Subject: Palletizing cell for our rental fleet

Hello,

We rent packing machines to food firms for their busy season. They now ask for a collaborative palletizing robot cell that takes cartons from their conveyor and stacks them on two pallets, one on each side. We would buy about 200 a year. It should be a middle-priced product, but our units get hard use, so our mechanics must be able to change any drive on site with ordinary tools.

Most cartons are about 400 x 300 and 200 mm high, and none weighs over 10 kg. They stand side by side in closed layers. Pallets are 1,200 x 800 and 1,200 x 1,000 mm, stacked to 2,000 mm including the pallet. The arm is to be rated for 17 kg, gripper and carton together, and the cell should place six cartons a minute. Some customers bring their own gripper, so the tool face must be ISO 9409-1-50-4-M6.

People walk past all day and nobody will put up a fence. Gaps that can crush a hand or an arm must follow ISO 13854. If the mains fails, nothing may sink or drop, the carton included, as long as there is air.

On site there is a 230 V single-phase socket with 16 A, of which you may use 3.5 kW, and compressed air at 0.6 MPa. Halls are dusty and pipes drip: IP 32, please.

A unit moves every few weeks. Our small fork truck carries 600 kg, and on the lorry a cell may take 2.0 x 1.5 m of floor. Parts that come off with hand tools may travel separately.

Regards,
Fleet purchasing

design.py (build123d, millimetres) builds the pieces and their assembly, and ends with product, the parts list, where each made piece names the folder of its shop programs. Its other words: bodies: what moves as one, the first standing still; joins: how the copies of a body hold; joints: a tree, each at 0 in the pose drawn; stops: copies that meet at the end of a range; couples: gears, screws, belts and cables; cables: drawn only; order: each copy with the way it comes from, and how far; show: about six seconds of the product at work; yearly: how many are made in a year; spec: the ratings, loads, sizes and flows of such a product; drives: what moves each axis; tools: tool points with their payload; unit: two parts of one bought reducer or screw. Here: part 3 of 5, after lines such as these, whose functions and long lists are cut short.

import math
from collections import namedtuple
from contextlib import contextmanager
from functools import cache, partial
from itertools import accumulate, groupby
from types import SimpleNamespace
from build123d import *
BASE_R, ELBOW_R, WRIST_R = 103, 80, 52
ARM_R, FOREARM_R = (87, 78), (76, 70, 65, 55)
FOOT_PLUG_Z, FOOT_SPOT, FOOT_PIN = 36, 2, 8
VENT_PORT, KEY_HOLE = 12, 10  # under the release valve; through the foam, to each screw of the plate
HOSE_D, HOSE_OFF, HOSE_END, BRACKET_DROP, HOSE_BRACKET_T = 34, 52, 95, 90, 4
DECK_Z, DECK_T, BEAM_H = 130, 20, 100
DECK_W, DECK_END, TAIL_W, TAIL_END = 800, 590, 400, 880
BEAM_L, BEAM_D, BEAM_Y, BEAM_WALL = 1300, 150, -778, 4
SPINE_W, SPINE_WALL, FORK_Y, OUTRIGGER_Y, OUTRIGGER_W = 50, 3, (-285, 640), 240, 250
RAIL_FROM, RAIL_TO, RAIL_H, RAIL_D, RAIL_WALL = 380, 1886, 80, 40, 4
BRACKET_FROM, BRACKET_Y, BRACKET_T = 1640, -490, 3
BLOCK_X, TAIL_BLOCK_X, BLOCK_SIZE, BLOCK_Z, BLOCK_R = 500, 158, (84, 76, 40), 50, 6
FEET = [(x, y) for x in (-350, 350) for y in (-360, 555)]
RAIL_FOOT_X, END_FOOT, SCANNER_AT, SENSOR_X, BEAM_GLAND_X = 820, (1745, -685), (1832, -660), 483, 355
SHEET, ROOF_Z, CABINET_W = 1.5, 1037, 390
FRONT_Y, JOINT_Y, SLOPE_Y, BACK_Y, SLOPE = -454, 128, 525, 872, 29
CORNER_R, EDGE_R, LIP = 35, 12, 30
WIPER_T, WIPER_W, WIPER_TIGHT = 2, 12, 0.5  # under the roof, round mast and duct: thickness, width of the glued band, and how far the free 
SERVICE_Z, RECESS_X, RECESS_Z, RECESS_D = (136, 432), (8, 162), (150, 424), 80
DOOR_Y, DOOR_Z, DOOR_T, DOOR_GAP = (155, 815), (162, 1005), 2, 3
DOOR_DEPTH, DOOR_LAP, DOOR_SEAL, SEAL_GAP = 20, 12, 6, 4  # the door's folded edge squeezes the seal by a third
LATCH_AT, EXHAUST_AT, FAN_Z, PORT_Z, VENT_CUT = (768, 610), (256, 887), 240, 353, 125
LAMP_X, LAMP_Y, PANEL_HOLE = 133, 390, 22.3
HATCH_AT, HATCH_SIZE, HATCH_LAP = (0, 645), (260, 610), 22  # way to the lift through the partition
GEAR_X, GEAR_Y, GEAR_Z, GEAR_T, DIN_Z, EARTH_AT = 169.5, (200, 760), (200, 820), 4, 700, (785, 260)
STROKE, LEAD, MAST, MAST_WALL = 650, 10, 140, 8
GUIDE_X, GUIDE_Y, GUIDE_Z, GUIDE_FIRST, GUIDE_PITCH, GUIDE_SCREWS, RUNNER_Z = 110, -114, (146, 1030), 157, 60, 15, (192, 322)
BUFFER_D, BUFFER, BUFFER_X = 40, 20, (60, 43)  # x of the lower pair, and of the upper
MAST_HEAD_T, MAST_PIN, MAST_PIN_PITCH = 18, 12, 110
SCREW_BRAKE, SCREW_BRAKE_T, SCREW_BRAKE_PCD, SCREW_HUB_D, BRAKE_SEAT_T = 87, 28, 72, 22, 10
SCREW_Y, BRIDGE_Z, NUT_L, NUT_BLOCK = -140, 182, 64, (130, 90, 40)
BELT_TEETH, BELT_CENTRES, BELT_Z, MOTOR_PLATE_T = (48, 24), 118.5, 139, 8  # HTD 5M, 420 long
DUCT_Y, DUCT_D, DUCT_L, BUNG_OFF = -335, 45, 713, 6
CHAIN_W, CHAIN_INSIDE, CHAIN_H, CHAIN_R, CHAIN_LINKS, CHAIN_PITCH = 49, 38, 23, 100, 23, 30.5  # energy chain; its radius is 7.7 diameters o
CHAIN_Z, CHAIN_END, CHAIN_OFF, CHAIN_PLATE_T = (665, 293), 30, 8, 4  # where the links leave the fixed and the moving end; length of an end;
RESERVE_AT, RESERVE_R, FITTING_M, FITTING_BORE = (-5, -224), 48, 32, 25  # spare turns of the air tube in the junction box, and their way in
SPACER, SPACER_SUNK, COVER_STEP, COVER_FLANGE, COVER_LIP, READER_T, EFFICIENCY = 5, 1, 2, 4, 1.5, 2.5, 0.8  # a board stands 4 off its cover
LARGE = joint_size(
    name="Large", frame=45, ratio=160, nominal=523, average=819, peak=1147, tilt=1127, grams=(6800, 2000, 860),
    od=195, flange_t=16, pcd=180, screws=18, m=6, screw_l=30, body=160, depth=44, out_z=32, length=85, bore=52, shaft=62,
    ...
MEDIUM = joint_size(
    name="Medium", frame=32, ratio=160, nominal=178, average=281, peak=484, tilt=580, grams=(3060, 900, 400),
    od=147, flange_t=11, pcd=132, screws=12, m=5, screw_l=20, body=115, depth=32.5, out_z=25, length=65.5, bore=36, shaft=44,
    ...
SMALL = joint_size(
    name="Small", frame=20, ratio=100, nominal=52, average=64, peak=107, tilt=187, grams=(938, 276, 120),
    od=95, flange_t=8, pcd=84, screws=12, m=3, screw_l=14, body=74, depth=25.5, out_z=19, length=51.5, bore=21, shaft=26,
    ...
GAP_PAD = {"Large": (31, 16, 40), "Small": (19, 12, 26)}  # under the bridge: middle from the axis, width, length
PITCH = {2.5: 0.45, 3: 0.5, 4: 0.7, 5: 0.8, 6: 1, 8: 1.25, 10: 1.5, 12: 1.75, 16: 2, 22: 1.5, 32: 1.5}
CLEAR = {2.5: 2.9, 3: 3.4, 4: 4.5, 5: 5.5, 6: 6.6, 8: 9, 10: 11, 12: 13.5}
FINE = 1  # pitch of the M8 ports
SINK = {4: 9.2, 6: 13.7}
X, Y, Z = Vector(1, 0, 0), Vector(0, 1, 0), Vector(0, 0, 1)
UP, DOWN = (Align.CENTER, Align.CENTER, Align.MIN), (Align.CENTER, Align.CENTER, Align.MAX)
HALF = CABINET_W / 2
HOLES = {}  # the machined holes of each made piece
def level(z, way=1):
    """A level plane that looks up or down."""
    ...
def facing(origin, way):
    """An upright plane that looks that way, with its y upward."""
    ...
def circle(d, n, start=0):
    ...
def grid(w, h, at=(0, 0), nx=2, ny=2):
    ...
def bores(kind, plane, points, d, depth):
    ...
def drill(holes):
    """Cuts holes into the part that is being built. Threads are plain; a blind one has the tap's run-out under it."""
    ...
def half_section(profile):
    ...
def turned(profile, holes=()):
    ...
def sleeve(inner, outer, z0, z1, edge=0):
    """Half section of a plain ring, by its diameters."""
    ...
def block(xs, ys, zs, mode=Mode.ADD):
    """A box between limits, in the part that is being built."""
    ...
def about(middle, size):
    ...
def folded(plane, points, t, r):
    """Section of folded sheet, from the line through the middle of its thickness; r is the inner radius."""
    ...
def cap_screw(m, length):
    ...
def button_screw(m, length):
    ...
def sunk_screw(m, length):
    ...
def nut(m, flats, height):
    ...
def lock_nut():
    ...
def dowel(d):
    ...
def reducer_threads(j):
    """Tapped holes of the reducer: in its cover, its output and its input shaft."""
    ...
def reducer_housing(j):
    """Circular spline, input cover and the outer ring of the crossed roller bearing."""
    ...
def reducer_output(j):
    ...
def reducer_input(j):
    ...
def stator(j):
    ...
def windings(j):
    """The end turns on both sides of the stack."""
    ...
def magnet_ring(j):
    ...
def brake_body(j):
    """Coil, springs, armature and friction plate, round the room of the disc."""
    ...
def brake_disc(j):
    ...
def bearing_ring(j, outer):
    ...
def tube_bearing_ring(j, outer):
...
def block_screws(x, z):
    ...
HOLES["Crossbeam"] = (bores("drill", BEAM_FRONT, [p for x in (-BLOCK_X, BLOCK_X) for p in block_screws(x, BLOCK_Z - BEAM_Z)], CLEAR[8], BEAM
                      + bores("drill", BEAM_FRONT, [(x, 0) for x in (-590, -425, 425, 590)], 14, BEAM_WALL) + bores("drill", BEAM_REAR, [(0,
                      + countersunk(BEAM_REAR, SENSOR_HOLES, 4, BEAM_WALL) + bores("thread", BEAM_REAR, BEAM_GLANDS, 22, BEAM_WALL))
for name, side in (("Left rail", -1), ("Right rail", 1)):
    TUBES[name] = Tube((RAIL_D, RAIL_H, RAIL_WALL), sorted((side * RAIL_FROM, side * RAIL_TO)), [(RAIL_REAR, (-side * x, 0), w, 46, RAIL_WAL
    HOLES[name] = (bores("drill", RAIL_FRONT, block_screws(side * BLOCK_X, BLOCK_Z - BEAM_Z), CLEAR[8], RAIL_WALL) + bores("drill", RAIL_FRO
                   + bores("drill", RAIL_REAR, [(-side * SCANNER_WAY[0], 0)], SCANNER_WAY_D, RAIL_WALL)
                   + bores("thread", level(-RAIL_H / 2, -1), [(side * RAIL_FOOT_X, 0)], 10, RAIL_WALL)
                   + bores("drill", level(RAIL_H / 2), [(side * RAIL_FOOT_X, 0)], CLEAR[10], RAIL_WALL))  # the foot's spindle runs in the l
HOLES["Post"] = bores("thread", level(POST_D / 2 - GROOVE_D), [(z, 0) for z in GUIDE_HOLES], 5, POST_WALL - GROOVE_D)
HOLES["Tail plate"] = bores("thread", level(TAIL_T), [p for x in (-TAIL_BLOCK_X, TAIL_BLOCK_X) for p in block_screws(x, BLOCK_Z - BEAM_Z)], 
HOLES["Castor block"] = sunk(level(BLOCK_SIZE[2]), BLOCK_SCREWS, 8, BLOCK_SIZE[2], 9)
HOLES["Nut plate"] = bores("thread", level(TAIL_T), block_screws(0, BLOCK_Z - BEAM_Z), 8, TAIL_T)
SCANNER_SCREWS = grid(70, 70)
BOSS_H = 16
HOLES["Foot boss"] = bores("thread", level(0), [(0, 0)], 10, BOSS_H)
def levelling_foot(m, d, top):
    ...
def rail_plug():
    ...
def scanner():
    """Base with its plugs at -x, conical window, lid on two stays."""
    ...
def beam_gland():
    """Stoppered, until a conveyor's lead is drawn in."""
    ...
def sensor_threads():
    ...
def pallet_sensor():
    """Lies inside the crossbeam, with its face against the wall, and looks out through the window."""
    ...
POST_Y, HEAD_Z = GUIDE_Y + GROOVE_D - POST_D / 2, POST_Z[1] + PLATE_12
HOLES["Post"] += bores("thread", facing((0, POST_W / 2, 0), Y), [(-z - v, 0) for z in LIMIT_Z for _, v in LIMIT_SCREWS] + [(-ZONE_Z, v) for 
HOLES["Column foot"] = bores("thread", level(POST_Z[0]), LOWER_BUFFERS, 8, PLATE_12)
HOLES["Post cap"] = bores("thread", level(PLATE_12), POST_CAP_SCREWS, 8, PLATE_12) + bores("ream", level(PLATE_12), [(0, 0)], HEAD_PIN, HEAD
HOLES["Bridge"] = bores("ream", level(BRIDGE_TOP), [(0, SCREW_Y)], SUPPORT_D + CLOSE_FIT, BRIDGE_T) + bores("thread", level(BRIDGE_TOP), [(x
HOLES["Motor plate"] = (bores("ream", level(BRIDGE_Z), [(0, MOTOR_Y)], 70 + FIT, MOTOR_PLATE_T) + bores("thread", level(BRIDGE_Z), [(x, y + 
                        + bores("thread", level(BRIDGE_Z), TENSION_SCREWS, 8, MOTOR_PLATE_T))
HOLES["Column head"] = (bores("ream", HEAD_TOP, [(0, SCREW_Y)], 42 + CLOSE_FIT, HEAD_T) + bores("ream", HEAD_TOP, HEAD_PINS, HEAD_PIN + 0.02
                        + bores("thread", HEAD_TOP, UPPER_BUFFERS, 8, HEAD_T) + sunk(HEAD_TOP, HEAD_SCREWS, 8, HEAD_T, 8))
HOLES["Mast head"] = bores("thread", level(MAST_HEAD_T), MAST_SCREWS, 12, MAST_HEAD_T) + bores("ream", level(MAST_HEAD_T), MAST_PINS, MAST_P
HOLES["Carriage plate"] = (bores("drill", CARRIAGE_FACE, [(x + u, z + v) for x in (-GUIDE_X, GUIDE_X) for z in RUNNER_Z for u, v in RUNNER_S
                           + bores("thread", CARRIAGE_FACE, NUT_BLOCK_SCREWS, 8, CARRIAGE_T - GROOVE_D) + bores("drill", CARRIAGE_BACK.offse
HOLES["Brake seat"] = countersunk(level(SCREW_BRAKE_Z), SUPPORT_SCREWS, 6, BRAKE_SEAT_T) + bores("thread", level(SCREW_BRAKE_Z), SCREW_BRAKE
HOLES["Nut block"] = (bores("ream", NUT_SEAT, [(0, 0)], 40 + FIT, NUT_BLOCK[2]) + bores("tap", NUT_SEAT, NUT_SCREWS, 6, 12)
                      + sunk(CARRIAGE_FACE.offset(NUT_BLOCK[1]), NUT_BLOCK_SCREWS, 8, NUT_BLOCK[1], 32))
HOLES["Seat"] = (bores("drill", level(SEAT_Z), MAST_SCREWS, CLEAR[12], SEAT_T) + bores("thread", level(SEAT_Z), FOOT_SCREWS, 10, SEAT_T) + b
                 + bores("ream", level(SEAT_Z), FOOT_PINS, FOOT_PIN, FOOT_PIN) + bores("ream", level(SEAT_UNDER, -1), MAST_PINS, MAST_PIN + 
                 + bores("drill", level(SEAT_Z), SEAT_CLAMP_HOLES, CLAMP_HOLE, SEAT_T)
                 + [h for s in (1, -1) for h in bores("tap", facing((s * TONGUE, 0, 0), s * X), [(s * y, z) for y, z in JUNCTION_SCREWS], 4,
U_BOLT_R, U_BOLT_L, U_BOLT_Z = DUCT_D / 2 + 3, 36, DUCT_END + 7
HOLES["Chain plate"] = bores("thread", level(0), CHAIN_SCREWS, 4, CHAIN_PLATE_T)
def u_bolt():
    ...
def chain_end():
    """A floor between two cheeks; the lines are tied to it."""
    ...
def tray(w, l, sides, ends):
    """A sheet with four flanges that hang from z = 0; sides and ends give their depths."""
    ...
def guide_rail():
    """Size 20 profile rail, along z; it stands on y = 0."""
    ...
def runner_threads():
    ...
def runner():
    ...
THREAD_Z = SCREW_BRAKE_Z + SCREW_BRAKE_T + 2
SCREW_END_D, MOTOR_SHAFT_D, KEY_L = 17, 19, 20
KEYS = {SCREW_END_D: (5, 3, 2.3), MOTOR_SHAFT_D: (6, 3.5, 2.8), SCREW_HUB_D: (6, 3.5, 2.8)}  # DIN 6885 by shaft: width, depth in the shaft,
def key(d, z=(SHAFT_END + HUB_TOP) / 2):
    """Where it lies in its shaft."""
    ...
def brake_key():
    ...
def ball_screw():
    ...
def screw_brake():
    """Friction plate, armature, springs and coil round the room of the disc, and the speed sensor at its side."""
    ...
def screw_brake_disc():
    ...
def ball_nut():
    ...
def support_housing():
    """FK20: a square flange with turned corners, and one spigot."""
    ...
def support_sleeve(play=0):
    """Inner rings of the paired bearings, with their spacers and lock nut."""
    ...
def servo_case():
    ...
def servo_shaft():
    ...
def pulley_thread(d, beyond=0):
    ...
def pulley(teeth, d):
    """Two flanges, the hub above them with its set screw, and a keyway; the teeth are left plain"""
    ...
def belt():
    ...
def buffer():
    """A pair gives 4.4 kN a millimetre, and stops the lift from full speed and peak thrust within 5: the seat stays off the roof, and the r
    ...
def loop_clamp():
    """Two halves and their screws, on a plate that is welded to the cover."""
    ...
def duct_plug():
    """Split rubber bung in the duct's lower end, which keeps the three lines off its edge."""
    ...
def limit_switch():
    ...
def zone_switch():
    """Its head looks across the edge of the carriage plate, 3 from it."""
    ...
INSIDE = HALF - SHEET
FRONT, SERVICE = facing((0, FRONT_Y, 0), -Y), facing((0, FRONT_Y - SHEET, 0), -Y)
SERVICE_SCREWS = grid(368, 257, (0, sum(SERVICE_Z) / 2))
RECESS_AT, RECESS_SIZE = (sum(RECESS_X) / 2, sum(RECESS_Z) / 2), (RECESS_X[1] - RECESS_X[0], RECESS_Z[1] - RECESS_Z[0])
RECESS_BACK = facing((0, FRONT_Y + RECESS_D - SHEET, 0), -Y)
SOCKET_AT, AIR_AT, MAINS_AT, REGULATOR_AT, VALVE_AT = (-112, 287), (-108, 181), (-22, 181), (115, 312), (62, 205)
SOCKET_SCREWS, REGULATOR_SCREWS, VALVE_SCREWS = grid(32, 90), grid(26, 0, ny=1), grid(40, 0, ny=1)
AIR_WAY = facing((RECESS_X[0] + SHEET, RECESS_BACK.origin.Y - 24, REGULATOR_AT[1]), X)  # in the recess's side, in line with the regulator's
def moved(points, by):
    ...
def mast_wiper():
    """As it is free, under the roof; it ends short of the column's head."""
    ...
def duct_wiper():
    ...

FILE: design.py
def make_cover_front():
    with BuildPart() as front:
        with BuildSketch(FRONT) as flat:
            Polygon(*both_sides([(164, DECK_Z), (164, DECK_Z + 2), (INSIDE - 2, DECK_Z + 2), (INSIDE, DECK_Z + 4), (INSIDE, ROOF_Z - SHEET)]), align=None)
            fillet(flat.vertices().group_by(Axis.Y)[-1], EDGE_R - SHEET)
            with Locations((0, RECESS_AT[1])):
                RectangleRounded(340, RECESS_SIZE[1] + 6, 3, mode=Mode.SUBTRACT)
        extrude(amount=-SHEET)
        drill(bores("drill", FRONT, SERVICE_SCREWS, 5.4, SHEET))
    return front.part


def make_service_panel():
    holes = (bores("drill", SERVICE, SERVICE_SCREWS + moved(SOCKET_SCREWS, SOCKET_AT), CLEAR[4], SHEET) + bores("drill", SERVICE, [AIR_AT, MAINS_AT], PANEL_HOLE, SHEET))
    return plate(FRONT, oblong(about(0, CABINET_W - 6), SERVICE_Z), SHEET, holes, [(RECESS_AT, RECESS_SIZE[0] - 3 * SHEET, RECESS_SIZE[1] - 3 * SHEET, 3), (SOCKET_AT, 34, 64, 3)], r=3)


def make_recess():
    with BuildPart() as recess:
        add(facing((RECESS_AT[0], FRONT_Y + RECESS_D, RECESS_AT[1]), Y) * tray(*RECESS_SIZE, [RECESS_D] * 2, [RECESS_D] * 2))
        drill(bores("drill", RECESS_BACK, moved(REGULATOR_SCREWS, REGULATOR_AT) + moved(VALVE_SCREWS, VALVE_AT), CLEAR[4], SHEET) + bores("drill", AIR_WAY, [(0, 0)], 20, SHEET) + bores("drill", RECESS_BACK, [REGULATOR_AT], 12, SHEET))
    return recess.part


def backed(points, depth=8):
    """Tapped holes in the back of a unit."""
    return bores("thread", level(0, -1), points, 4, depth)


def signal_socket():
    with BuildPart() as unit:
        block(about(0, 56), about(0, 116), (0, 22))
        block(about(0, 46), about(0, 100), (22, 36))
        fillet(unit.edges().filter_by(Axis.Z), 4)
        block(about(0, 30), about(0, 60), (-16, 0))
        drill(backed(SOCKET_SCREWS))
    return unit.part

def regulator():
    """Body with its knob above, bowl below, gauge in front, inlet at the side and outlet at the back."""
    with BuildPart() as unit:
        block(about(0, 42), about(0, 40), (0, 44))
        add(Plane((0, 0, 24), X, Y) * turned([(0, -92), (4, -92), (4, -80), (16, -76), (16, -20), (12, -20), (12, 30), (15, 30), (15, 62, 2), (0, 62)]))
        with Locations(level(44)):
            Cylinder(20, 16, align=UP)
        with Locations(Plane((0, 0, 24), Y, X)):
            Cylinder(8, 70)
        drill(backed(REGULATOR_SCREWS) + bores("drill", facing((-35, 0, 24), -X), [(0, 0)], 8, 39) + bores("drill", level(0, -1), [(0, 0)], 8, 24))
    return unit.part


def valve():
    with BuildPart() as unit:
        block(about(0, 56), about(0, 44), (0, 26))
        block(about(0, 26), (22, 62), (0, 26))  # coil
        drill(backed(VALVE_SCREWS) + bores("drill", level(26), [(0, 11), (0, -11)], 8, 14))  # inlet, outlet
    return unit.part


def panel_device(head, bore=0):
    """Anything with an M22 x 1.5 neck for a 22.3 hole; head is the half section of what stands on the panel."""
    return turned([(bore / 2, -34), (9.5, -34), (9.5, -14), (11, -14), (11, 0), *head, (bore / 2, head[-1][1])])


def push_button():
    return panel_device([(13, 0), (13, 2.5, 1), (9, 2.5), (9, 4)])


def emergency_stop():
    return panel_device([(16, 0), (16, 4), (13, 4), (13, 24), (20, 26), (20, 33), (12, 37)])


def collar(bore):
    return turned([(bore, 0), (42, 0), (42, 4, 2), (bore, 4)])


def main_switch():
    return panel_device([(36, 0), (36, 7, 2)])


def switch_knob():
    with BuildPart() as knob:
        revolve(half_section([(0, 7), (26, 7), (25, 14), (0, 14)]), Axis.Z)
        block(about(0, 52), about(0, 12), (14, 28))
    return knob.part


def dome_lamp():
    return panel_device([(23, 0), (23, 28), *((23 * math.cos(a), 28 + 23 * math.sin(a)) for a in (math.radians(k) for k in range(12, 90, 12)))])


def air_coupling():
    return panel_device([(17, 0), (17, 10, 1), (11, 10), (11, 22), (13, 22), (13, 40, 1)], 8)


def mains_gland():
    return panel_device([(24, 0), (24, 8, 1), (18, 8), (18, 12), (22, 12), (22, 34, 4)], 12)


ELBOW_MOUTH = Plane((0, 0, 26), Z, circle(2, 1, 35)[0] + (0,)).offset(28)  # looks back and up


def conduit_fitting():
    with BuildPart() as elbow:
        revolve(half_section([(0, -12), (FITTING_M / 2, -12), (FITTING_M / 2, 0), (19, 0), (19, 5), (17, 5), (17, 26), (0, 26)]), Axis.Z)
        with Locations(ELBOW_MOUTH.offset(-28)):
            Sphere(18)
            add(turned([(0, 0), (17.5, 0), (21, 12), (21, 28, 2), (0, 28)]))
            Sphere(FITTING_BORE / 2 + 1, mode=Mode.SUBTRACT)
        drill(bores("drill", level(-12, -1), [(0, 0)], FITTING_BORE, 38) + bores("drill", ELBOW_MOUTH, [(0, 0)], FITTING_BORE + 1, 28))
    return elbow.part


def base_plug():
    return turned([(5, -9), (11, -9), (11, 0), (14, 0), (14, 4), (12, 4), (12, 12), (14, 12), (14, 34, 2), (5, 34)])


def teach_button():
    return turned([(0, -12), (4, -12), (4, 0), (6, 0), (6, 2, 0.5), (3.5, 2), (3.5, 3), (0, 3)])


def tool_socket():
    """IEC 61076-2-104: the plug's M8 x 1 nut screws in round the insert."""
    return turned([(0, -12), (4, -12), (4, 0), (6, 0), (6, 2, 0.5), (5, 2), (5, 6, 0.3), (4, 6), (4, 1), (2.7, 1), (2.7, 5.5), (0, 5.5)])


# ---------------------------------------------------------------- Grey cabinet

TAN, COS = math.tan(math.radians(SLOPE)), math.cos(math.radians(SLOPE))
CONSOLE = Plane((0, SLOPE_Y, ROOF_Z), X, Z + Y * TAN)  # its y runs down the slope
BACK, LEFT, DOOR = facing((0, BACK_Y, 0), Y), Plane.YZ.offset(-HALF), facing((-HALF, 0, 0), -X)
WRAP_Y = BACK_Y - CORNER_R - 2  # seam between the sides and the back
SCREEN_AT, SCREEN_SIZE, GLASS, SCREEN_SCREWS = (0, 135), (346, 214), (319, 185), grid(330, 198)
BUTTONS, SWITCH_ON_DESK, STOP_ON_DESK = grid(90, 0, (0, 275), nx=4, ny=1), (105, 340), (-105, 340)
LAMPS = grid(2 * LAMP_X, 0, (0, LAMP_Y), ny=1)
VENT_SCREWS, WIRE_WAY, SPARE_PORTS = grid(137, 137), (-110, 240), grid(78, 0, (0, PORT_Z), ny=1)
GEAR = facing((GEAR_X, 0, 0), -X)
GEAR_SCREWS = [(-y, z) for y in (GEAR_Y[0] + 30, GEAR_Y[1] - 30) for z in (GEAR_Z[0] + 14, GEAR_Z[1] - 14)]
# Units on the mounting plate: middle (y, z), width, height, depth
UNITS = {"Arm controller": ((385, 370), 290, 220, 110), "Drive supply": ((645, 390), 180, 280, 65), "Lift drive": ((690, 680), 60, 170, 150)}
MODULES = {"Breaker": (36, 70), "Control supply": (60, 120), "Safety controller": (45, 115), "Contactor": (45, 85), "Arm breaker": (36, 70), "Terminal block": (100, 48)}
ROW, ROW_FROM, END_STOP = ["Breaker", "Control supply", "Safety controller", "Contactor", "Contactor", "Arm breaker", "Terminal block"], 250, 14
ROW_EDGES = list(accumulate((MODULES[name][0] for name in ROW), initial=ROW_FROM))
ROW_Y = [(a + b) / 2 for a, b in zip(ROW_EDGES, ROW_EDGES[1:])]
DIN_SCREWS = [(END_STOP / 2 - ROW_FROM, DIN_Z), (-ROW_EDGES[-1] - END_STOP / 2, DIN_Z)]


def under_slope(y, below=SHEET):
    return ROOF_Z - below / COS - (y - SLOPE_Y) * TAN


def side_outline(ys, low, below):
    """A side seen from +x, whose top runs that far below the roof and the console."""
    return [(ys[0], low), (ys[1], low), (ys[1], under_slope(ys[1], below)), (SLOPE_Y - below * (1 / COS - 1) / TAN - 0.6, ROOF_Z - below), (ys[0], ROOF_Z - below)]


def make_cabinet_side():
    return plate(Plane.YZ.offset(INSIDE), side_outline((JOINT_Y, WRAP_Y), DECK_Z, SHEET), SHEET)


def door_outline(inset=0):
    return side_outline((DOOR_Y[0] + inset, DOOR_Y[1] - inset), DOOR_Z[0] + inset, ROOF_Z - DOOR_Z[1] + inset)


def make_door_frame():
    with BuildPart() as frame:
        with BuildSketch(LEFT):
            Polygon(*side_outline((JOINT_Y, WRAP_Y), DECK_Z, SHEET), align=None)
            with BuildSketch(mode=Mode.SUBTRACT) as opening:
                Polygon(*door_outline(-DOOR_GAP), align=None)
                fillet(opening.vertices(), 2)
        extrude(amount=SHEET)
    return frame.part


def on_door(point):
    return -point[0], point[1]


REBATE_FLOOR = DOOR_DEPTH + SEAL_GAP  # from the cabinet's side


def pan(inset, t, face, rim):
    """A sheet of the door's outline with all five edges folded; face and rim are depths from the cabinet's side. Its corners are welded shut and ground"""
    way = math.copysign(1, rim - face)
    floor = LEFT.offset(face + way * t / 2)
    corners = [floor.from_local_coords(p) for p in door_outline(inset + 3 * t)]
    edges = [b - a for a, b in zip(corners, corners[1:] + corners[:1])]
    with BuildPart() as piece:
        extrude(Face(Wire.make_polygon(corners)), t / 2, both=True)
        for corner, before, edge, after in zip(corners, edges[-1:] + edges, edges, edges[1:] + edges[:1]):
            out, high = edge.normalized().cross(X), abs(rim - face) - t / 2
            section = Plane(corner, out, out.cross(X * way))
            extrude(folded(section, [(-1, 0), (2.5 * t, 0), (2.5 * t, high)], t, t), edge.length, edge.normalized())
            ears = [2 * t * math.tan(math.radians(edge.get_angle(other)) / 2) - 0.25 for other in (before, after)]  # beyond the bend, the edges reach into the corners
            with BuildSketch(Plane(corner - edge.normalized() * ears[0], out, section.z_dir)):
                Polygon(*oblong((2 * t, 3 * t), (2 * t, high)), align=None)
            extrude(amount=edge.length + sum(ears), dir=edge.normalized())
    return piece.part


def make_door():
    """A pan, flush in its rebate. Shut, it can rise only by its gap, so it comes off its pins only when it stands open."""
    with BuildPart() as leaf:
        add(pan(0, DOOR_T, 0, DOOR_DEPTH))
        with BuildSketch(LEFT), Locations(EXHAUST_AT):
            RectangleRounded(VENT_CUT, VENT_CUT, 8)
        extrude(amount=DOOR_T, mode=Mode.SUBTRACT)
        drill(bores("drill", DOOR, [on_door(LATCH_AT)], PANEL_HOLE, DOOR_T) + bores("drill", DOOR, moved(VENT_SCREWS, on_door(EXHAUST_AT)), CLEAR[4], DOOR_T))
    return leaf.part


def make_door_rebate():
    """Welded behind the frame, which it stiffens; it carries the seal, and the latch catches behind it"""
    with BuildPart() as rebate:
        add(pan(-DOOR_GAP - SHEET, SHEET, REBATE_FLOOR + SHEET, SHEET))
        with BuildSketch(LEFT.offset(REBATE_FLOOR)) as opening:
            Polygon(*door_outline(DOOR_LAP), align=None)
            fillet(opening.vertices(), 6)
        extrude(amount=SHEET, mode=Mode.SUBTRACT)
    return rebate.part


def door_seal():
    with BuildPart() as strip:
        with BuildSketch(LEFT.offset(REBATE_FLOOR - DOOR_SEAL)):
            Polygon(*door_outline(SHEET - DOOR_GAP), align=None)
            Polygon(*door_outline(SHEET - DOOR_GAP + 10), align=None, mode=Mode.SUBTRACT)
        extrude(amount=DOOR_SEAL, dir=X)
    return strip.part


def make_cabinet_back():
    wall, back = HALF - SHEET / 2, BACK_Y - SHEET / 2
    with BuildPart() as panel:
        extrude(folded(level(DECK_Z), both_sides([(wall, WRAP_Y), (wall, back)]), SHEET, CORNER_R - SHEET), ROOF_Z)
        corner = [(Vector(HALF - CORNER_R + x, BACK_Y - CORNER_R + y), Vector(x, y)) for x, y in circle(2 * CORNER_R, 24)[:7]]
        rim = [(Vector(HALF, WRAP_Y - 1), X), *corner]
        for at, out in rim + [(Vector(-at.X, at.Y), Vector(-out.X, out.Y)) for at, out in rim[::-1]]:  # the top edge follows the console, square to the sheet
            with BuildSketch(Plane(at + Z * under_slope(at.Y), out, out.cross(Z))):
                Rectangle(10, ROOF_Z, align=(Align.CENTER, Align.MIN))
        loft(ruled=True, mode=Mode.SUBTRACT)
        with BuildSketch(BACK), Locations((0, FAN_Z)):
            RectangleRounded(VENT_CUT, VENT_CUT, 8)
        extrude(amount=-SHEET, mode=Mode.SUBTRACT)
        drill(bores("drill", BACK, moved(VENT_SCREWS, (0, FAN_Z)), CLEAR[4], SHEET) + bores("drill", BACK, [(0, PORT_Z)], 20, SHEET) + bores("drill", BACK, SPARE_PORTS, 6, SHEET))
    return panel.part


def make_cabinet_top():
    run = (BACK_Y - SLOPE_Y) / COS
    end = CONSOLE.from_local_coords((0, run, -SHEET / 2))
    with BuildPart() as top:
        extrude(folded(Plane.YZ, [(JOINT_Y, ROOF_Z - SHEET / 2), (SLOPE_Y - SHEET / 2 * (1 / COS - 1) / TAN, ROOF_Z - SHEET / 2), (end.Y, end.Z)], SHEET, SHEET), HALF, both=True)
        fillet(top.edges().filter_by(Axis((0, 0, 0), CONSOLE.z_dir)).sort_by(Axis.Y)[-2:], CORNER_R + 2)
        with BuildSketch(CONSOLE), Locations(SCREEN_AT):
            RectangleRounded(SCREEN_SIZE[0] - 32, SCREEN_SIZE[1] - 32, 3)
        extrude(amount=-SHEET, mode=Mode.SUBTRACT)
        drill(bores("drill", CONSOLE, moved(SCREEN_SCREWS, SCREEN_AT), CLEAR[4], SHEET) + bores("drill", CONSOLE, [*BUTTONS, SWITCH_ON_DESK, STOP_ON_DESK], PANEL_HOLE, SHEET)
              + bores("drill", level(ROOF_Z), LAMPS, PANEL_HOLE, SHEET))
    return top.part


def make_cabinet_floor():
    with BuildPart() as floor:
        with BuildSketch(level(DECK_Z)) as flat:
            Polygon(*oblong((-INSIDE, INSIDE), (JOINT_Y + SHEET, BACK_Y - SHEET)), align=None)
            fillet(flat.vertices().group_by(Axis.Y)[-1], CORNER_R - SHEET)
        extrude(amount=SHEET)
        drill(bores("drill", level(DECK_Z + SHEET), CABINET_SCREWS, 8, SHEET))
    return floor.part


PARTITION = facing((0, JOINT_Y, 0), -Y)
HATCH = PARTITION.offset(-2 * SHEET)
HATCH_SCREWS = grid(HATCH_SIZE[0] + HATCH_LAP, 180, HATCH_AT, ny=4)


def make_partition():
    holes = bores("drill", PARTITION, [WIRE_WAY], 70, SHEET) + bores("drill", PARTITION, HATCH_SCREWS, 5.4, SHEET)
    return plate(PARTITION.offset(-SHEET), oblong((-INSIDE, INSIDE), (DECK_Z, ROOF_Z - SHEET)), SHEET, holes, [(HATCH_AT, *HATCH_SIZE, 10)])


def make_hatch():
    """Behind the door: it opens on rails, runners, upper limit switch and the cover's rear screws"""
    outline = oblong(*(about(middle, size + 2 * HATCH_LAP) for middle, size in zip(HATCH_AT, HATCH_SIZE)))
    return plate(HATCH, outline, SHEET, bores("drill", HATCH.offset(SHEET), HATCH_SCREWS, CLEAR[4], SHEET), r=5)


def unit_screws(name):
    _, w, h, _ = UNITS[name]
    return grid(w - 24, h + 16)


HOLES["Mounting plate"] = bores("thread", GEAR, [p for name, (at, *_) in UNITS.items() for p in moved(unit_screws(name), on_door(at))] + DIN_SCREWS, 4, GEAR_T)


def make_mounting_plate():
    return plate(Plane.YZ.offset(GEAR_X), oblong(GEAR_Y, GEAR_Z), GEAR_T, HOLES["Mounting plate"] + bores("drill", GEAR, GEAR_SCREWS, 8, GEAR_T), r=5)


def weld_standoff(m, d, height, depth):
    return turned(sleeve(0, d, 0, height), bores("thread", level(height), [(0, 0)], m, depth))


def earth_stud():
    """With its lock washer, ring lug and nut."""
    with BuildPart() as stud:
        revolve(half_section([(0, 0), (7, 0), (7, 1), (6, 1), (6, 3), (3, 3), (3, 16, 0.5), (0, 16)]), Axis.Z)
        with BuildSketch(level(3)):
            RegularPolygon(5, 6, major_radius=False)
        extrude(amount=5)
        block(about(0, 6), (4, 18), (1.5, 6))
    return stud.part


def grommet(d, t, blind):
    """For a hole of d in a wall of t."""
    r, lip, bore = d / 2, min(1.5, d / 12), max(d - 6, d / 2) / 2
    middle = [(0, 2.5), (0, 1), (bore, 1)] if blind else [(bore, 2.5)]
    return turned([(bore, -t - 2.5), (r + lip, -t - 2.5, 1), (r + lip, -t), (r, -t), (r, 0), (r + 2 * lip, 0), (r + 2 * lip, 2.5, 1), *middle])


def cabinet_unit(name):
    _, w, h, depth = UNITS[name]
    with BuildPart() as unit:
        block(about(0, w), about(0, h + 30), (0, 2.5))
        block(about(0, w), about(0, h), (0, depth))
        with Locations(level(depth)):
            with Locations(grid(8, 0, (0, h / 4), nx=int(w / 12), ny=1)):
                Box(3, h / 3, 3, mode=Mode.SUBTRACT)  # vents
            with Locations((0, 20 - h / 2)):
                Box(w - 16, 16, 12, align=UP)  # plugs
        drill(bores("drill", level(2.5), unit_screws(name), CLEAR[4], 2.5))
    return unit.part


def din_rail():
    """EN 60715, 35 x 7.5."""
    length = DIN_SCREWS[0][0] - DIN_SCREWS[1][0]
    with BuildPart() as rail:
        with BuildSketch(Plane.YZ):
            Polygon(*both_sides([(13.5, 0), (13.5, 6.5), (17.5, 6.5), (17.5, 7.5), (12.5, 7.5), (12.5, 1)]), align=None)
        extrude(amount=length / 2 + 10, both=True)
        drill(bores("drill", level(1), grid(length, 0, ny=1), CLEAR[4], 1))
    return rail.part


def din_module(name):
    w, depth = MODULES[name]
    with BuildPart() as unit:
        block(about(0, w), about(0, 90), (4.5, depth - 16))
        block(about(0, w), about(0, 45), (4.5, depth))
        block(about(0, w), about(0, 32), (4.5, 6.5), Mode.SUBTRACT)
        block(about(0, w), about(0, 35), (6.5, 7.5), Mode.SUBTRACT)
        drill(bores("drill", level(depth - 16), grid(w / (w // 15), 68, nx=w // 15), 6, 5))  # terminals
    return unit.part


def end_stop():
    with BuildPart() as stop:
        block(about(0, END_STOP), about(0, 24.6), (1, 14))
        drill(bores("drill", level(14), [(0, 0)], CLEAR[4], 13))
    return stop.part


def screen_case():
    with BuildPart() as unit:
        block(about(0, SCREEN_SIZE[0]), about(0, SCREEN_SIZE[1]), (0, 6))
        block(about(0, SCREEN_SIZE[0] - 36), about(0, SCREEN_SIZE[1] - 36), (-36, 0))
        block(about(0, GLASS[0] + 3), about(0, GLASS[1] + 3), (4, 6), Mode.SUBTRACT)
        drill(backed(SCREEN_SCREWS, 5.3))
    return unit.part


def screen_tape():
    """The soft bed of the glass."""
    return plate(level(4), oblong(about(0, GLASS[0]), about(0, GLASS[1])), 1, windows=[((0, 0), GLASS[0] - 12, GLASS[1] - 12, 1)])


def screen_glass():
    with BuildPart() as glass:
        block(about(0, GLASS[0]), about(0, GLASS[1]), (5, 6))
    return glass.part


def vent(depth):
    """Louvred filter, with a fan behind it if it is deep."""
    with BuildPart() as unit:
        block(about(0, 150), about(0, 150), (0, 12))
        fillet(unit.edges().filter_by(Axis.Z), 5)
        block(about(0, VENT_CUT - 6), about(0, VENT_CUT - 6), (-depth, 0))
        with Locations(level(12)), Locations(grid(0, 14, nx=1, ny=9)):
            Box(116, 7, 12, align=DOWN, mode=Mode.SUBTRACT)
        with Locations(level(1)):
            Cylinder(56, depth + 1, align=DOWN, mode=Mode.SUBTRACT)
        drill(backed(VENT_SCREWS))
    return unit.part


HINGE_OFF, HINGE_Z = 5.5, (270, 880)
HINGE_AT = (-HALF - HINGE_OFF, DOOR_Y[0] - DOOR_GAP / 2)


def hinge_pin():
    with BuildPart() as half:
        revolve(half_section([(0, -30), (5, -30, 2), (5, 0), (2.95, 0), (2.95, 20, 0.5), (0, 20)]), Axis.Z)
        block((2, HINGE_OFF), (-12, 0), (-27, -1))
    return half.part


def hinge_socket():
    with BuildPart() as half:
        block((2, HINGE_OFF), (0, 12), (1, 27))
        revolve(half_section(sleeve(0, 10, 0, 30)), Axis.Z)
        drill(bores("drill", level(0, -1), [(0, 0)], 6, 22))
    return half.part


LATCH_NECK, CAM_L = 32, 46
CAM_Z = (-LATCH_NECK - 4.05, -LATCH_NECK - 0.05)


def latch_body():
    with BuildPart() as body:
        block(about(0, 30), (-100, 32), (0, 6))
        fillet(body.edges().filter_by(Axis.Z), 8)
        Cylinder(11, LATCH_NECK, align=DOWN)
        drill(bores("drill", level(6), [(0, 0)], 12.1, LATCH_NECK + 6))
    return body.part


def latch_thread():
    return bores("thread", level(CAM_Z[0] + 0.05, -1), [(0, 0)], 5, 10)


def latch_handle():
    with BuildPart() as handle:
        block(about(0, 16), (-88, 22), (6.05, 16))
        fillet(handle.edges().filter_by(Axis.Z), 6)
        revolve(half_section(sleeve(0, 12, CAM_Z[1], 7)), Axis.Z)
        block(about(0, 8), about(0, 8), (CAM_Z[0] + 0.05, CAM_Z[1]))
        drill(latch_thread())
    return handle.part


def latch_cam():
    """Its nose has a ramp on each side, which draws the door onto its seal."""
    frame = -REBATE_FLOOR - SHEET
    with BuildPart() as cam:
        block((-CAM_L, 10), about(0, 20), CAM_Z)
        with BuildSketch(Plane.YZ.offset(-CAM_L)):
            Polygon(*both_sides([(10, CAM_Z[1]), (10, frame - 2.5), (3, frame)]), align=None)
        extrude(amount=12, dir=X)
        block(about(0, 8.1), about(0, 8.1), CAM_Z, Mode.SUBTRACT)
    return cam.part


# ---------------------------------------------------------------- Parts list

PIECES, SHAPES = {}, {}
STEEL, SHEET_STEEL, ALU, CAST_ALU = "mild steel S235", "steel DC01", "aluminium 6061-T6", "aluminium A356"
BLUE, GREY, YELLOW, SILVER, BLACK = "#33379a paint", "#cfd0d2 paint", "#e2c558 paint", "#d2d3d5 paint", "black plastic"


def listed(holes):
    return [{"male": False, "d": h.d, "pitch": FINE if h.kind == "fine" else PITCH[h.d], "from": tuple(h.at), "to": tuple(h.at + h.way * h.depth)} for h in holes if h.kind in ("tap", "thread", "fine")]


def male(d, z0, z1, pitch=None):
    return [{"male": True, "d": d, "pitch": pitch or PITCH[d], "from": (0, 0, z0), "to": (0, 0, z1)}]


def made(material, finish, *names, **more):
    for name in names:
        folder = name.lower().replace(" ", "_")
        SHAPES[name] = globals()["make_" + folder]
        PIECES[name] = {"folder": folder, "material": material, "finish": finish, **more}


def bought(name, shape, sold_as, finish=None, grams=None, material=None, threads=None, **more):
    SHAPES[name] = shape
    PIECES[name] = {"bought": sold_as, **{k: v for k, v in dict(finish=finish, grams=grams, material=material, threads=threads, **more).items() if v}}


# The welded sheets of cover and cabinet, the long tubes and the upper arm are too large to tumble: seams are ground flush and free edges brushed to 0.3 by hand
# before the coat, which no step lists
made(STEEL, GREY, "Deck", "Crossbeam", "Spine", "Outrigger", "Beam cap", "Tail plate")
made(STEEL, YELLOW, "Left rail", "Right rail", "Left bracket", "Right bracket", "Foot boss", "Nut plate")
made(STEEL, "dark grey paint", "Column foot", "Post", "Post cap", "Bridge", "Column head", "Motor plate", "Chain plate")
made(STEEL, GREY, "Mast", "Mast head", "Carriage plate")
made(ALU, "aluminium", "Castor block", "Nut block", "Brake seat", "Tool flange", "Stem flange", "Stem")
made(STEEL, BLUE, "Seat", "Duct")
made("stainless steel 304", "stainless steel", "Junction box")
made(SHEET_STEEL, BLUE, "Cover side", "Cover rib", "Cover roof", "Cover front", "Service panel", "Recess")
made(SHEET_STEEL, GREY, "Cabinet side", "Door frame", "Cabinet back", "Cabinet top", "Cabinet floor", "Partition", "Door", "Door rebate")
made("galvanised steel DX51D", "zinc steel", "Mounting plate", "Hatch")
made(STEEL, "black paint", "Hose bracket")
made(CAST_ALU, SILVER, "Shoulder housing", "Upper arm", "Elbow housing", "Forearm", "Vacuum box")  # all castings are heat treated to T6 before machining
made(CAST_ALU, "#22248f paint", "Foot", "Wrist housing")
made(ALU, SILVER, "Extension")
made("ABS", "#22248f plastic", "Shoulder cap", "Arm cap", "Elbow cap", "Forearm cap", "Wrist cap")
made("PA12", "#22248f paint", "Elbow ring", "Forearm ring", flexible=True)
made("aluminium 5052-H32", "aluminium", "Suction plate")
made("foam", "black foam", "Gasket", "Foam pad")  # closed-cell EPDM
made("FR4", "green", "Large drive board", "Small drive board", "Tool board")
for j in (LARGE, MEDIUM, SMALL):
    n = j.name
    made(ALU, "aluminium", f"{n} motor casing", f"{n} rear cover", f"{n} cable tube")
    made("alloy steel 42CrMo4", "steel", f"{n} rotor shaft")
    made("aluminium 7075-T6", "aluminium", f"{n} output disc")
    gear = f"strain wave reducer, high-torque hollow unit {j.frame}, {j.ratio} to 1, {j.nominal} N m nominal, {j.average} average, {j.peak} peak, {j.tilt} tilting, bore {j.bore}, with motor spigot and tapped cover"
    for part, shape, grams, holes in zip(("housing", "output", "input"), (reducer_housing, reducer_output, reducer_input), j.grams, reducer_threads(j)):
        bought(f"{n} reducer {part}", partial(shape, j), gear, "grey steel" if part == "housing" else "bright steel", grams, "alloy steel", listed(holes))
    motor = f"frameless torque motor {j.motor} x {j.stack}, bore {j.magnet_bore}, {j.torque} N m, 48 V, {j.rpm} rpm"
    for part, shape, grams, finish, material in zip(("stator", "windings", "rotor"), (stator, windings, magnet_ring), j.motor_grams, ("steel", "copper", "nickel"),
                                                    ("laminated silicon steel", "copper, potted", "steel ring with neodymium magnets")):
        bought(f"{n} {part}", partial(shape, j), motor, finish, grams, material)
    brake = f"spring-applied hollow shaft brake {j.holding} N m, 24 V, bore {j.journal}, {j.brake} x {j.brake_t}"
    bought(f"{n} brake", partial(brake_body, j), brake, "zinc steel", {10: 500, 4: 330, 1: 95}[j.holding], "steel")
    bought(f"{n} brake disc", partial(brake_disc, j), brake, "black linings", {10: 85, 4: 55, 1: 20}[j.holding], "steel hub with linings")
    for part, outer in (("inner", False), ("outer", True)):
        bought(f"{n} bearing {part} ring", partial(bearing_ring, j, outer), f"thin section ball bearing {j.journal} x {j.bearing} x 7, sealed", "bright steel", round(j.journal / 2), "bearing steel")
        bought(f"{n} tube bearing {part} ring", partial(tube_bearing_ring, j, outer), "thin section ball bearing {} x {} x {}, sealed".format(*j.tube_bearing), "bright steel",
               round(j.tube_bearing[0] ** 1.5 / 28, 1), "bearing steel")
    bought(f"{n} motor encoder ring", partial(motor_ring, j), f"magnetic encoder ring, bore {j.journal}, incremental", "black", round(j.journal / 2), "steel with a magnetic layer")
    bought(f"{n} output encoder ring", partial(output_ring, j), f"magnetic encoder ring, bore {j.tube_bearing[0]}, absolute 19 bit", "black", round(j.journal ** 2 / 160), "steel with a magnetic layer")
    bought(f"{n} encoder reader", partial(reader, j), f"dual encoder reader {j.reader_pcd + 6}, bore {j.tube_bearing[0] + 1}, with Wiegand turn counter, SPI, 3.3 V", "black", round(j.reader_pcd / 4), "potted board")
    bought(f"{n} gauge ring", partial(gauge_ring, j), f"foil ring {j.dish_d - 2 * j.root:g} with four strain gauges and amplifier, 3.3 V", "copper", round(j.dish_d ** 2 / 25000, 1), "polyimide")
    bought(f"{n} seal", partial(lip_seal, j), f"rotary lip seal {j.disc} x {j.od + 1} x 6", "black rubber", round(j.od / 5), "rubber NBR")
    bought(f"Dowel {j.pin}", partial(dowel, j.pin), f"ISO2338 {j.pin}x{2 * j.pin}")
    bought(f"Spacer M{j.post_m}", partial(spacer, j.post_m), f"round spacer for M{j.post_m}, {2 * j.post_m:g} x {SPACER}", "brass", round(j.post_m ** 2 / 18, 1), "brass")
for name, (_, w, length) in GAP_PAD.items():
    bought(f"{name} gap pad", partial(gap_pad, name), f"self-adhesive thermal gap pad {w} x {length} x {SPACER}, 6 W/m K", "grey rubber", round(w * length / 70, 1), "silicone")
for name, holes in HOLES.items():
    if listed(holes):
        PIECES[name]["threads"] = listed(holes)

NECK = male(22, 0, -14)
for d in (6, FOOT_PIN, MAST_PIN):
    bought(f"Dowel {d}", partial(dowel, d), f"ISO2338 {d}x{2 * d}")
bought("Washer M12", partial(turned, sleeve(13, 24, 0, 2.5)), "ISO7089 M12")
bought("Nut M10", partial(nut, 10, 16, 8.4), "ISO4032 M10")
bought("Nut M16", partial(nut, 16, 24, 14.8), "ISO4032 M16")
bought("Large washer M5", partial(turned, sleeve(5.3, 15, 0, 1)), "large washer ISO7093 M5, 15 x 1", "zinc steel", 1.2, "steel")
bought("Large washer M8", partial(turned, sleeve(8.4, 24, 0, 2)), "large washer ISO7093 M8, 24 x 2", "zinc steel", 6.2, "steel")
bought("Clinch nut", partial(turned, [(2, -0.9), (2.7, -0.9), (2.7, 0), (3.95, 0), (3.95, 2), (2, 2)]), "CLINCH M4")
bought("Panel nut", partial(nut, 22, 27, 4), "panel nut M22 x 1.5", "nickel", 6, "brass", listed(bores("thread", level(4), [(0, 0)], 22, 4)))
bought("Levelling foot", partial(levelling_foot, 16, 100, 146), "levelling foot 100 with rubber pad, M16 x 116", "zinc steel", 620, "steel", male(16, 52, 146))
bought("Rail foot", partial(levelling_foot, 10, 50, 108), "levelling foot 50 with rubber pad, M10 x 100", "zinc steel", 130, "steel", male(10, 9, 108))
bought("Rail plug", rail_plug, "ribbed tube plug 80 x 40", "grey plastic", 18, "LDPE")
bought("Scanner", scanner, "safety laser scanner 270 degrees, 24 V 4 W", "#c4c4c4 paint", 650, "aluminium", listed(bores("thread", level(0, -1), SCANNER_SCREWS, 5, 11)))
bought("Beam gland", beam_gland, "cable gland M22 with stopper", "nickel", 60, "brass", male(22, 0, -8))
bought("Pallet sensor", pallet_sensor, "photoelectric sensor for mounting behind a panel, with two inserts M4, 24 V", BLACK, 80, "ABS", listed(sensor_threads()))
GUIDE, SCREW = f"profile rail 20, {GUIDE_Z[1] - GUIDE_Z[0]} long, with two carriages, 17.8 kN", f"ball screw and nut 25 x 10, thread {HEAD_Z - THREAD_Z} long, nut {NUT_L} long, 18.8 kN"
SUPPORT, SERVO = "ball screw support bearing unit FK20", "AC servo motor 80 mm, 750 W, 2.39 N m, with brake and absolute encoder"

bought("Guide rail", guide_rail, GUIDE, "bright steel", 1950, "bearing steel")
bought("Runner", runner, GUIDE, "steel", 300, "bearing steel", listed(runner_threads()))
bought("Ball screw", ball_screw, SCREW, "bright steel", 3000, "alloy steel")
bought("Ball nut", ball_nut, SCREW, "steel", 450, "alloy steel")
bought("Support housing", support_housing, SUPPORT, "blackened steel", 950, "steel")
bought("Support sleeve", support_sleeve, SUPPORT, "bright steel", 150, "bearing steel")
LIFT_BRAKE = f"spring-applied brake 6 N m, 24 V 20 W, bore {SCREW_HUB_D} with keyway, {SCREW_BRAKE} x {SCREW_BRAKE_T}, with speed sensor"
bought("Screw brake", screw_brake, LIFT_BRAKE, "zinc steel", 780, "steel")
bought("Screw brake disc", screw_brake_disc, LIFT_BRAKE, "black linings", 130, "steel hub with linings")
bought("Brake key", brake_key, f"parallel key DIN 6885 A, 6 x 6 x {KEY_L}", "bright steel", 5, "steel C45")
bought("Top bearing inner ring", partial(turned, sleeve(20, 27, 0, 12)), "BEARING 6004")
bought("Top bearing outer ring", partial(turned, sleeve(27.4, 42, 0, 12, 0.3)), "BEARING 6004")
bought("Lift motor", servo_case, SERVO, "black paint", 3400, "aluminium")
bought("Lift motor shaft", servo_shaft, SERVO, "bright steel", 165, "steel")
for name, teeth, d, grams in (("Screw", BELT_TEETH[0], SCREW_END_D, 245), ("Motor", BELT_TEETH[1], MOTOR_SHAFT_D, 58)):
    w = KEYS[d][0]
    bought(f"{name} pulley", partial(pulley, teeth, d), f"timing pulley HTD 5M, {teeth} teeth, 15 wide, bore {d} with keyway", "aluminium", grams, "aluminium", listed(pulley_thread(d)))
    bought(f"{name} key", partial(key, d), f"parallel key DIN 6885 A, {w} x {w} x {KEY_L}", "bright steel", w - 1, "steel C45")
bought("Set screw", partial(turned, [(0, -6), (2.5, -6, 0.6), (2.5, 0), (0, 0)]), "ISO4026 M5x6")
bought("Belt", belt, "timing belt HTD 420-5M-15", "black rubber", 24, "rubber")
bought("Buffer", buffer, f"polyurethane buffer {BUFFER_D} x {BUFFER}, 90 Shore A, steel-faced, with stud M8", "black rubber", 70, "polyurethane rubber", male(8, 0, -10))
ENERGY_CHAIN = f"energy chain {CHAIN_INSIDE} x 17 inside, R{CHAIN_R}, {CHAIN_LINKS} links of {CHAIN_PITCH}"
bought("Chain fixed end", chain_end, f"{ENERGY_CHAIN}: fixed end with tie comb", BLACK, 14, "PA6-GF30")
bought("Chain moving end", chain_end, f"{ENERGY_CHAIN}: moving end with tie comb", BLACK, 14, "PA6-GF30")
bought("U-bolt", u_bolt, f"U-bolt pipe clamp M6 for tube {DUCT_D}", "zinc steel", 34, "steel",
       [{"male": True, "d": 6, "pitch": PITCH[6], "from": (U_BOLT_L - 20, y, 0), "to": (U_BOLT_L, y, 0)} for y in (-U_BOLT_R, U_BOLT_R)])
bought("Lock nut M6", lock_nut, "ISO7040 M6")
bought("Loop clamp", loop_clamp, "three-way cable clamp on a weld plate", "zinc steel", 190, STEEL)
bought("Duct plug", duct_plug, "split rubber cable bung 40, three ways", "black rubber", 30, "rubber EPDM")
bought("Mast wiper", mast_wiper, f"flat self-adhesive rubber wiper {WIPER_T} thick, for a square tube {MAST}", "black rubber", 25, "rubber EPDM")
bought("Duct wiper", duct_wiper, f"flat self-adhesive rubber wiper {WIPER_T} thick, for a round tube {DUCT_D}", "black rubber", 8, "rubber EPDM")
bought("Limit switch", limit_switch, "inductive proximity switch 18 x 36, senses all metals to 6 mm, 24 V", "orange plastic", 25, "PBT")
bought("Zone switch", zone_switch, "inductive safety switch, PL d, two outputs that open before steel within 6 mm, 24 V", "yellow plastic", 90, "PBT")
bought("Signal socket", signal_socket, "heavy duty socket with cover, 16 poles, for the conveyor's signals", BLUE, 280, "aluminium", listed(backed(SOCKET_SCREWS)))
bought("Regulator", regulator, "air filter regulator G1/4 with gauge, 0.8 MPa", "aluminium", 320, "aluminium", listed(backed(REGULATOR_SCREWS)))
bought("Valve", valve, "solenoid valve 3/2, bistable, G1/4, 24 V 3 W", "aluminium", 210, "aluminium", listed(backed(VALVE_SCREWS)))
bought("Air coupling", air_coupling, "bulkhead air coupling M22, 8 bore", "nickel", 90, "brass", NECK)
bought("Mains gland", mains_gland, "cable gland M22 for a 12 mm cord", "nickel", 110, "brass", NECK)
bought("Conduit fitting", conduit_fitting, f"conduit elbow {HOSE_D}, M{FITTING_M}", "nickel", 210, "zinc", male(FITTING_M, 0, -12))
bought("Conduit nut", partial(nut, FITTING_M, 36, 5), f"panel nut M{FITTING_M} x 1.5", "nickel", 13, "brass", listed(bores("thread", level(5), [(0, 0)], FITTING_M, 5)))
bought("Base plug", base_plug, "circular connector M22 with its plug, 2 poles of 30 A and 6 signal poles", BLACK, 80, "zinc", male(22, 0, -9))
bought("Teach button", teach_button, "push button M8 x 1, 24 V", "stainless steel", 5, "stainless steel", male(8, 0, -12, FINE))
bought("Tool socket", tool_socket, "circular socket M8 x 1, 8 poles", "nickel", 6, "brass", male(8, 0, -12, FINE) + listed(bores("fine", level(6), [(0, 0)], 8, 5)))
bought("Push button", push_button, "push button 22 mm, 24 V", "stainless steel", 30, "stainless steel", NECK)
bought("Emergency stop", emergency_stop, "emergency stop 22 mm with collar, two NC contacts", "red plastic", 60, "PA6", NECK)
bought("Stop collar", partial(collar, 16.1), "emergency stop 22 mm with collar, two NC contacts", "aluminium", 25, "aluminium")
bought("Main switch", main_switch, "main switch 22 mm, two poles, 230 V 25 A", "yellow plastic", 90, "PA6", NECK)
bought("Main switch knob", switch_knob, "main switch 22 mm, two poles, 230 V 25 A", "red plastic", 20, "PA6")
bought("Switch collar", partial(collar, 36.1), "main switch 22 mm, two poles, 230 V 25 A", "aluminium", 14, "aluminium")
bought("Dome lamp", dome_lamp, "three-colour dome lamp with buzzer, 24 V 2 W", "#e4e4e0 plastic", 60, "PC", NECK)
bought("Screen", screen_case, "touch panel 15 inch, 24 V 20 W", "dark grey plastic", 1500, "aluminium", listed(backed(SCREEN_SCREWS, 5.3)))
bought("Screen tape", screen_tape, "touch panel 15 inch, 24 V 20 W", "black foam", 2, "foam")
bought("Screen glass", screen_glass, "touch panel 15 inch, 24 V 20 W", "#1466d8 plastic", 150, "glass")
bought("Filter fan", partial(vent, 45), "filter fan 150, 24 V 6 W", "#b4b4b4 plastic", 480, "ABS", listed(backed(VENT_SCREWS)))
bought("Exhaust filter", partial(vent, 14), "exhaust filter 150", "#8c8c8c plastic", 170, "ABS", listed(backed(VENT_SCREWS)))
for name, d, t in (("Wire grommet", 70, SHEET), ("Port grommet", 20, SHEET), ("Deck grommet", WAY_D, DECK_T), ("Beam grommet", WAY_D, BEAM_WALL),
                   ("Rail grommet", SCANNER_WAY_D, RAIL_WALL), ("Shelf grommet", SCANNER_WAY_D, BRACKET_T), ("Blind grommet", 20, SHEET)):
    blind = name.startswith("Blind")
    bought(name, partial(grommet, d, t, blind), f"{'blind' if blind else 'open'} rubber grommet, hole {d}, wall {t}", "black rubber", round(d * (t + 8) / 100, 1), "rubber EPDM")
bought("Hole plug", partial(turned, [(0, -5), (3.25, -5, 0.8), (3.25, 0), (4.5, 0), (4.5, 1.2, 0.6), (0, 1.2)]), "rubber plug for a hole of 6", "black rubber", 0.3, "rubber EPDM")
bought("Door seal", door_seal, f"self-adhesive foam strip 10 x {DOOR_SEAL}", "black foam", 28, "foam")
for name, m, d, height, depth, grams in (("Weld standoff", 6, 14, 20, 14, 21), ("Chain standoff", 4, 10, CHAIN_OFF, 7, 4)):
    bought(name, partial(weld_standoff, m, d, height, depth), f"weld standoff M{m} x {height}", "steel", grams, STEEL, listed(bores("thread", level(height), [(0, 0)], m, depth)))
bought("Earth stud", earth_stud, "earth stud M6 to weld on, with lock washer, ring lug and nut", "copper", 9, STEEL)
bought("Hinge pin", hinge_pin, "weld-on hinge 60, pin half", GREY, 25, STEEL)
bought("Hinge socket", hinge_socket, "weld-on hinge 60, socket half", GREY, 16, STEEL)
bought("Latch body", latch_body, "lever handle latch 130 with key lock", GREY, 140, "zinc", male(22, 0, -LATCH_NECK))
bought("Latch handle", latch_handle, "lever handle latch 130 with key lock", "chrome", 120, "zinc", listed(latch_thread()))
bought("Latch cam", latch_cam, f"cranked latch cam {CAM_L}, square 8", "zinc steel", 42, "steel")
bought("End stop", end_stop, "end stop for a top hat rail", "light grey plastic", 6, "PA6 V0")
bought("DIN rail", din_rail, "top hat rail 35 x 7.5", "zinc steel", 140, "steel")
for name, sold_as, grams in (("Arm controller", "robot controller, 32 inputs, 32 outputs, CAN FD, 24 V 60 W", 4200), ("Drive supply", "enclosed power supply 230 V to 48 V 62 A, with brake chopper", 4000),
                             ("Lift drive", "servo drive 230 V 750 W with safe torque off, dynamic brake and 24 V control supply", 1300)):
    bought(name, partial(cabinet_unit, name), sold_as, "dark grey paint", grams, "steel")
for name, sold_as, grams in (("Breaker", "circuit breaker, two poles, C16", 240), ("Arm breaker", "DC circuit breaker, two poles, 60 V, C25", 240),
                             ("Control supply", "rail power supply 230 V to 24 V 10 A", 900), ("Safety controller", "two-channel safety controller 24 V, with speed monitor, two relay outputs 60 V 3 A and six semiconductor outputs", 300),
                             ("Contactor", "contactor 25 A, coil 24 V, mirror contact", 380), ("Terminal block", "terminal block 6 mm2, with earth rail and three fuse terminals 2 A", 200)):
    bought(name, partial(din_module, name), sold_as, "yellow plastic" if "safety" in sold_as else "light grey plastic", grams, "PA6 V0")
bought("Ejector", ejector, "vacuum ejector cartridge M16, push-in 6, 150 l/min", "aluminium", 35, "aluminium", male(16, 0, -12))
VACUUM_SWITCH = f"digital vacuum switch with release valve 2/2, normally shut, orifice {VENT_PORT}, flange mount, 24 V 3 W"
bought("Vacuum switch", vacuum_switch, VACUUM_SWITCH, "aluminium", 95, "aluminium")
bought("Switch plug", switch_plug, VACUUM_SWITCH, BLACK, 5, "PA6")
bought("Y-piece", y_piece, "push-in Y-piece 8 to 6", BLACK, 8, "PBT")
bought("Conduit gland", conduit_gland, "rubber conduit grommet 34", "black rubber", 12, "rubber EPDM")
STRAP = "stainless clamp strap with conduit holder 34"
STRAPS = {"Base strap": BASE_R, "Lower arm strap": ARM_R[0], "Upper arm strap": ARM_R[1] + 0.15, "Elbow strap": FOREARM_R[1], "Forearm strap": FOREARM_R[3]}
for name, r in STRAPS.items():
    bought(name, partial(strap, r), STRAP, "chrome", round(0.7 * r), "stainless steel", flexible=True)
bought("Conduit holder", conduit_holder, STRAP, BLACK, 35, "PA6")

# ---------------------------------------------------------------- Assembly: where each copy goes, on which body, in what order

PLACES, BODIES, JOINS, ORDER = {}, {"frame": []}, [], []
BENCH = [ORDER]
HERE = Location()
SCREW_KINDS = {"Screw": ("ISO4762", cap_screw), "Button screw": ("ISO7380", button_screw), "Sunk screw": ("ISO10642", sunk_screw)}


def way_of(place, local=Z):
    return (place * Pos(local)).position - place.position


def copy(name, places=HERE, body="frame"):
    names = []
    for place in places if isinstance(places, list) else [places]:
        PLACES.setdefault(name, []).append(place)
        names.append(f"{name}-{len(PLACES[name])}")
    BODIES.setdefault(body, []).extend(names)
    return names


def step(names, way=None, travel=40, then=(), **more):
    """then: the further moves by which a piece gets out of a closed room."""
    if then:
        more["path"] = [[round(v, 5) for v in move] for move in (way * travel, *then)]
    elif way:
        more.update({"from": [round(v, 5) for v in way], "travel": travel})
    BENCH[-1].append({"put": names, **more})


def join(names, how, *others):
    JOINS.extend([name, other, how] for name in names for other in others)


def put(name, places=HERE, way=None, travel=40, body="frame", to=(), **more):
    """Places copies and lists their step; to: the kind of join, then the copies that they are joined to."""
    names = copy(name, places, body)
    step(names, way, travel, **more)
    if to:
        join(names, *to)
    return names


@contextmanager
def group(name):
    """What is built aside."""
    BENCH.append([])
    yield ["@" + name]
    ORDER.append({"group": name, "steps": BENCH.pop()})


def on(plane, points, base=HERE):
    return [base * plane.location * Pos(x, y) for x, y in points]


def screws(m, length, places, body="frame", kind="Screw", then=()):
    """In the arm, the lift and the gripper they go in with medium threadlocker, which isn't listed as a join"""
    name, (standard, shape) = f"{kind} M{m}x{length}", SCREW_KINDS[kind]
    bought(name, partial(shape, m, length), f"{standard} M{m}x{length}")
    put(name, places, way_of(places[0]), length + 2, body, then=then)


def flush_screws(m, length, plane, points, base=HERE, body="frame", then=()):
    screws(m, length, on(plane.offset(1.12 * m - SINK[m] / 2), points, base), body, "Sunk screw", then)


def panel_fit(name, plane, points, t=SHEET, body="frame", base=HERE, beside=(), then=()):
    """Devices from outside, their nuts from inside."""
    way = way_of(base * plane.location)
    step([one for part in (name, *beside) for one in copy(part, on(plane, points, base), body)], way, 40)
    put("Panel nut", on(plane.offset(-t - 4), points, base), -way, 36, body, then=then)


def earth(name, sheet, body="frame"):
    put("Earth stud", EARTH_STUDS[name], way_of(EARTH_STUDS[name]), 20, body, ("weld", sheet))


def backed_fit(name, plane, at, holes, length, t=SHEET, body="frame", travel=50, beside=(), then=()):
    """A unit from the front of a sheet, its screws from behind."""
    place = on(plane, [at])
    step([one for part in (name, *beside) for one in copy(part, place, body)], plane.z_dir, travel)
    screws(4, length, [p * Rot(180, 0, 0) for p in on(plane.offset(-t), moved(holes, at))], body, "Button screw", then)


# Each part that is painted on its own has its earth stud
EARTH_STUDS = {"deck": Pos(-120, 20, DECK_Z), "cover": facing((-INSIDE, 80, 330), X).location * Rot(0, 0, 180), "service panel": facing((-45, FRONT_Y, 370), Y).location * Rot(0, 0, -90),
               "cabinet": facing((INSIDE, *EARTH_AT), -X).location, "door": facing((DOOR_T - HALF, 215, 520), X).location}

# Base
with group("base") as base:
    deck = put("Deck")[0]
    earth("deck", deck)
    beam = put("Crossbeam", Pos(0, BEAM_Y + BEAM_D / 2, BEAM_Z), -Z, to=("weld", deck))[0]
    spines = put("Spine", [Pos(x, 0, BEAM_Z) * Rot(0, 0, 90) for x in (-SPINE_X, SPINE_X)], -Z, to=("weld", deck, beam))
    put("Tail plate", facing((0, TAIL_END - TAIL_T, BEAM_Z), Y).location, Y, to=("weld", deck, *spines))
    put("Outrigger", [Pos(0, OUTRIGGER_Y, BEAM_Z) * Rot(0, 0, a) for a in (0, 180)], -Z, to=("weld", deck))
    for side in (-1, 1):
        put("Beam cap", Plane((side * (BEAM_L - CAP_T) / 2 - CAP_T / 2, BEAM_Y, BEAM_Z), Y, X).location, X * side, to=("weld", beam))
    for x, y in FEET:
        with group(f"foot {x} {y}") as foot:
            put("Levelling foot", Pos(x, y))
            put("Nut M16", Pos(x, y, DECK_UNDER - 14.8), Z, 55)
        step(foot, -Z, 40)
    sensor_plane = Pos(0, BEAM_Y + BEAM_D / 2, BEAM_Z) * BEAM_REAR.location
    put("Deck grommet", on(level(DECK_Z), [DECK_WAY]), Z, 30)
    put("Beam grommet", sensor_plane, Y, 15)
    put("Beam gland", on(Plane.XY, BEAM_GLANDS, sensor_plane), Y, 12)
    for side, place in zip((1, -1), on(level(-BEAM_WALL), SENSOR_AT, sensor_plane)):  # in by the rail's notch
        put("Pallet sensor", place, -Y, BEAM_D - RAIL_D - BEAM_WALL, then=[X * side * 240])
    flush_screws(4, 12, Plane.XY, SENSOR_HOLES, sensor_plane)
    for hand, side in (("Left", -1), ("Right", 1)):
        end_foot, scanner_place = Pos(side * END_FOOT[0], END_FOOT[1]), Pos(side * SCANNER_AT[0], SCANNER_AT[1], RAIL_TOP + BRACKET_T) * Rot(0, 0, 90 - 90 * side)
        with group(f"{hand} rail") as rail:
            tube_copy = put(f"{hand} rail", Pos(0, RAIL_Y, BEAM_Z))[0]
            put("Nut plate", facing((side * BLOCK_X, RAIL_Y - RAIL_D / 2 + RAIL_WALL + TAIL_T, BEAM_Z), -Y).location, -X * side, BLOCK_X - RAIL_FROM + 50, to=("weld", tube_copy))
            shelf = put(f"{hand} bracket", Pos(0, 0, RAIL_TOP), Z, 90, to=("weld", tube_copy))[0]
            put("Foot boss", end_foot * Pos(0, 0, RAIL_TOP), -Z, 70, to=("weld", shelf))
            put("Rail plug", Pos(side * RAIL_TO, RAIL_Y, BEAM_Z) * Rot(0, 0, 90 - 90 * side), X * side, 20, to=("press", tube_copy))
            put("Rail grommet", on(RAIL_REAR, [(-side * SCANNER_WAY[0], 0)], Pos(0, RAIL_Y, BEAM_Z)), Y, 15)
            put("Shelf grommet", Pos(side * SCANNER_WAY[0], SCANNER_WAY[1], RAIL_TOP + BRACKET_T), Z, 15)
            put("Scanner", scanner_place, Z)
            screws(5, 12, on(level(-BRACKET_T, -1), SCANNER_SCREWS, scanner_place))
            for place, under in ((end_foot, RAIL_TOP - BOSS_H), (Pos(side * RAIL_FOOT_X, RAIL_Y), RAIL_TOP - RAIL_H)):
                with group(f"{hand} rail foot {under}") as foot:
                    put("Rail foot", place)
                    put("Nut M10", place * Pos(0, 0, under - 8.4), Z, 100)
                step(foot, -Z, 92)
        step(rail, X * side, BEAM_L / 2 - RAIL_FROM + 5)
    for plane, x, length in ((facing((0, BEAM_Y, BLOCK_Z), -Y), BLOCK_X, 50), (facing((0, TAIL_END, BLOCK_Z), Y), TAIL_BLOCK_X, 40)):
        put("Castor block", on(plane, [(-x, 0), (x, 0)]), plane.z_dir)
        screws(8, length, on(plane.offset(BLOCK_SIZE[2] - 9), block_screws(-x, 0) + block_screws(x, 0)))
step(base)
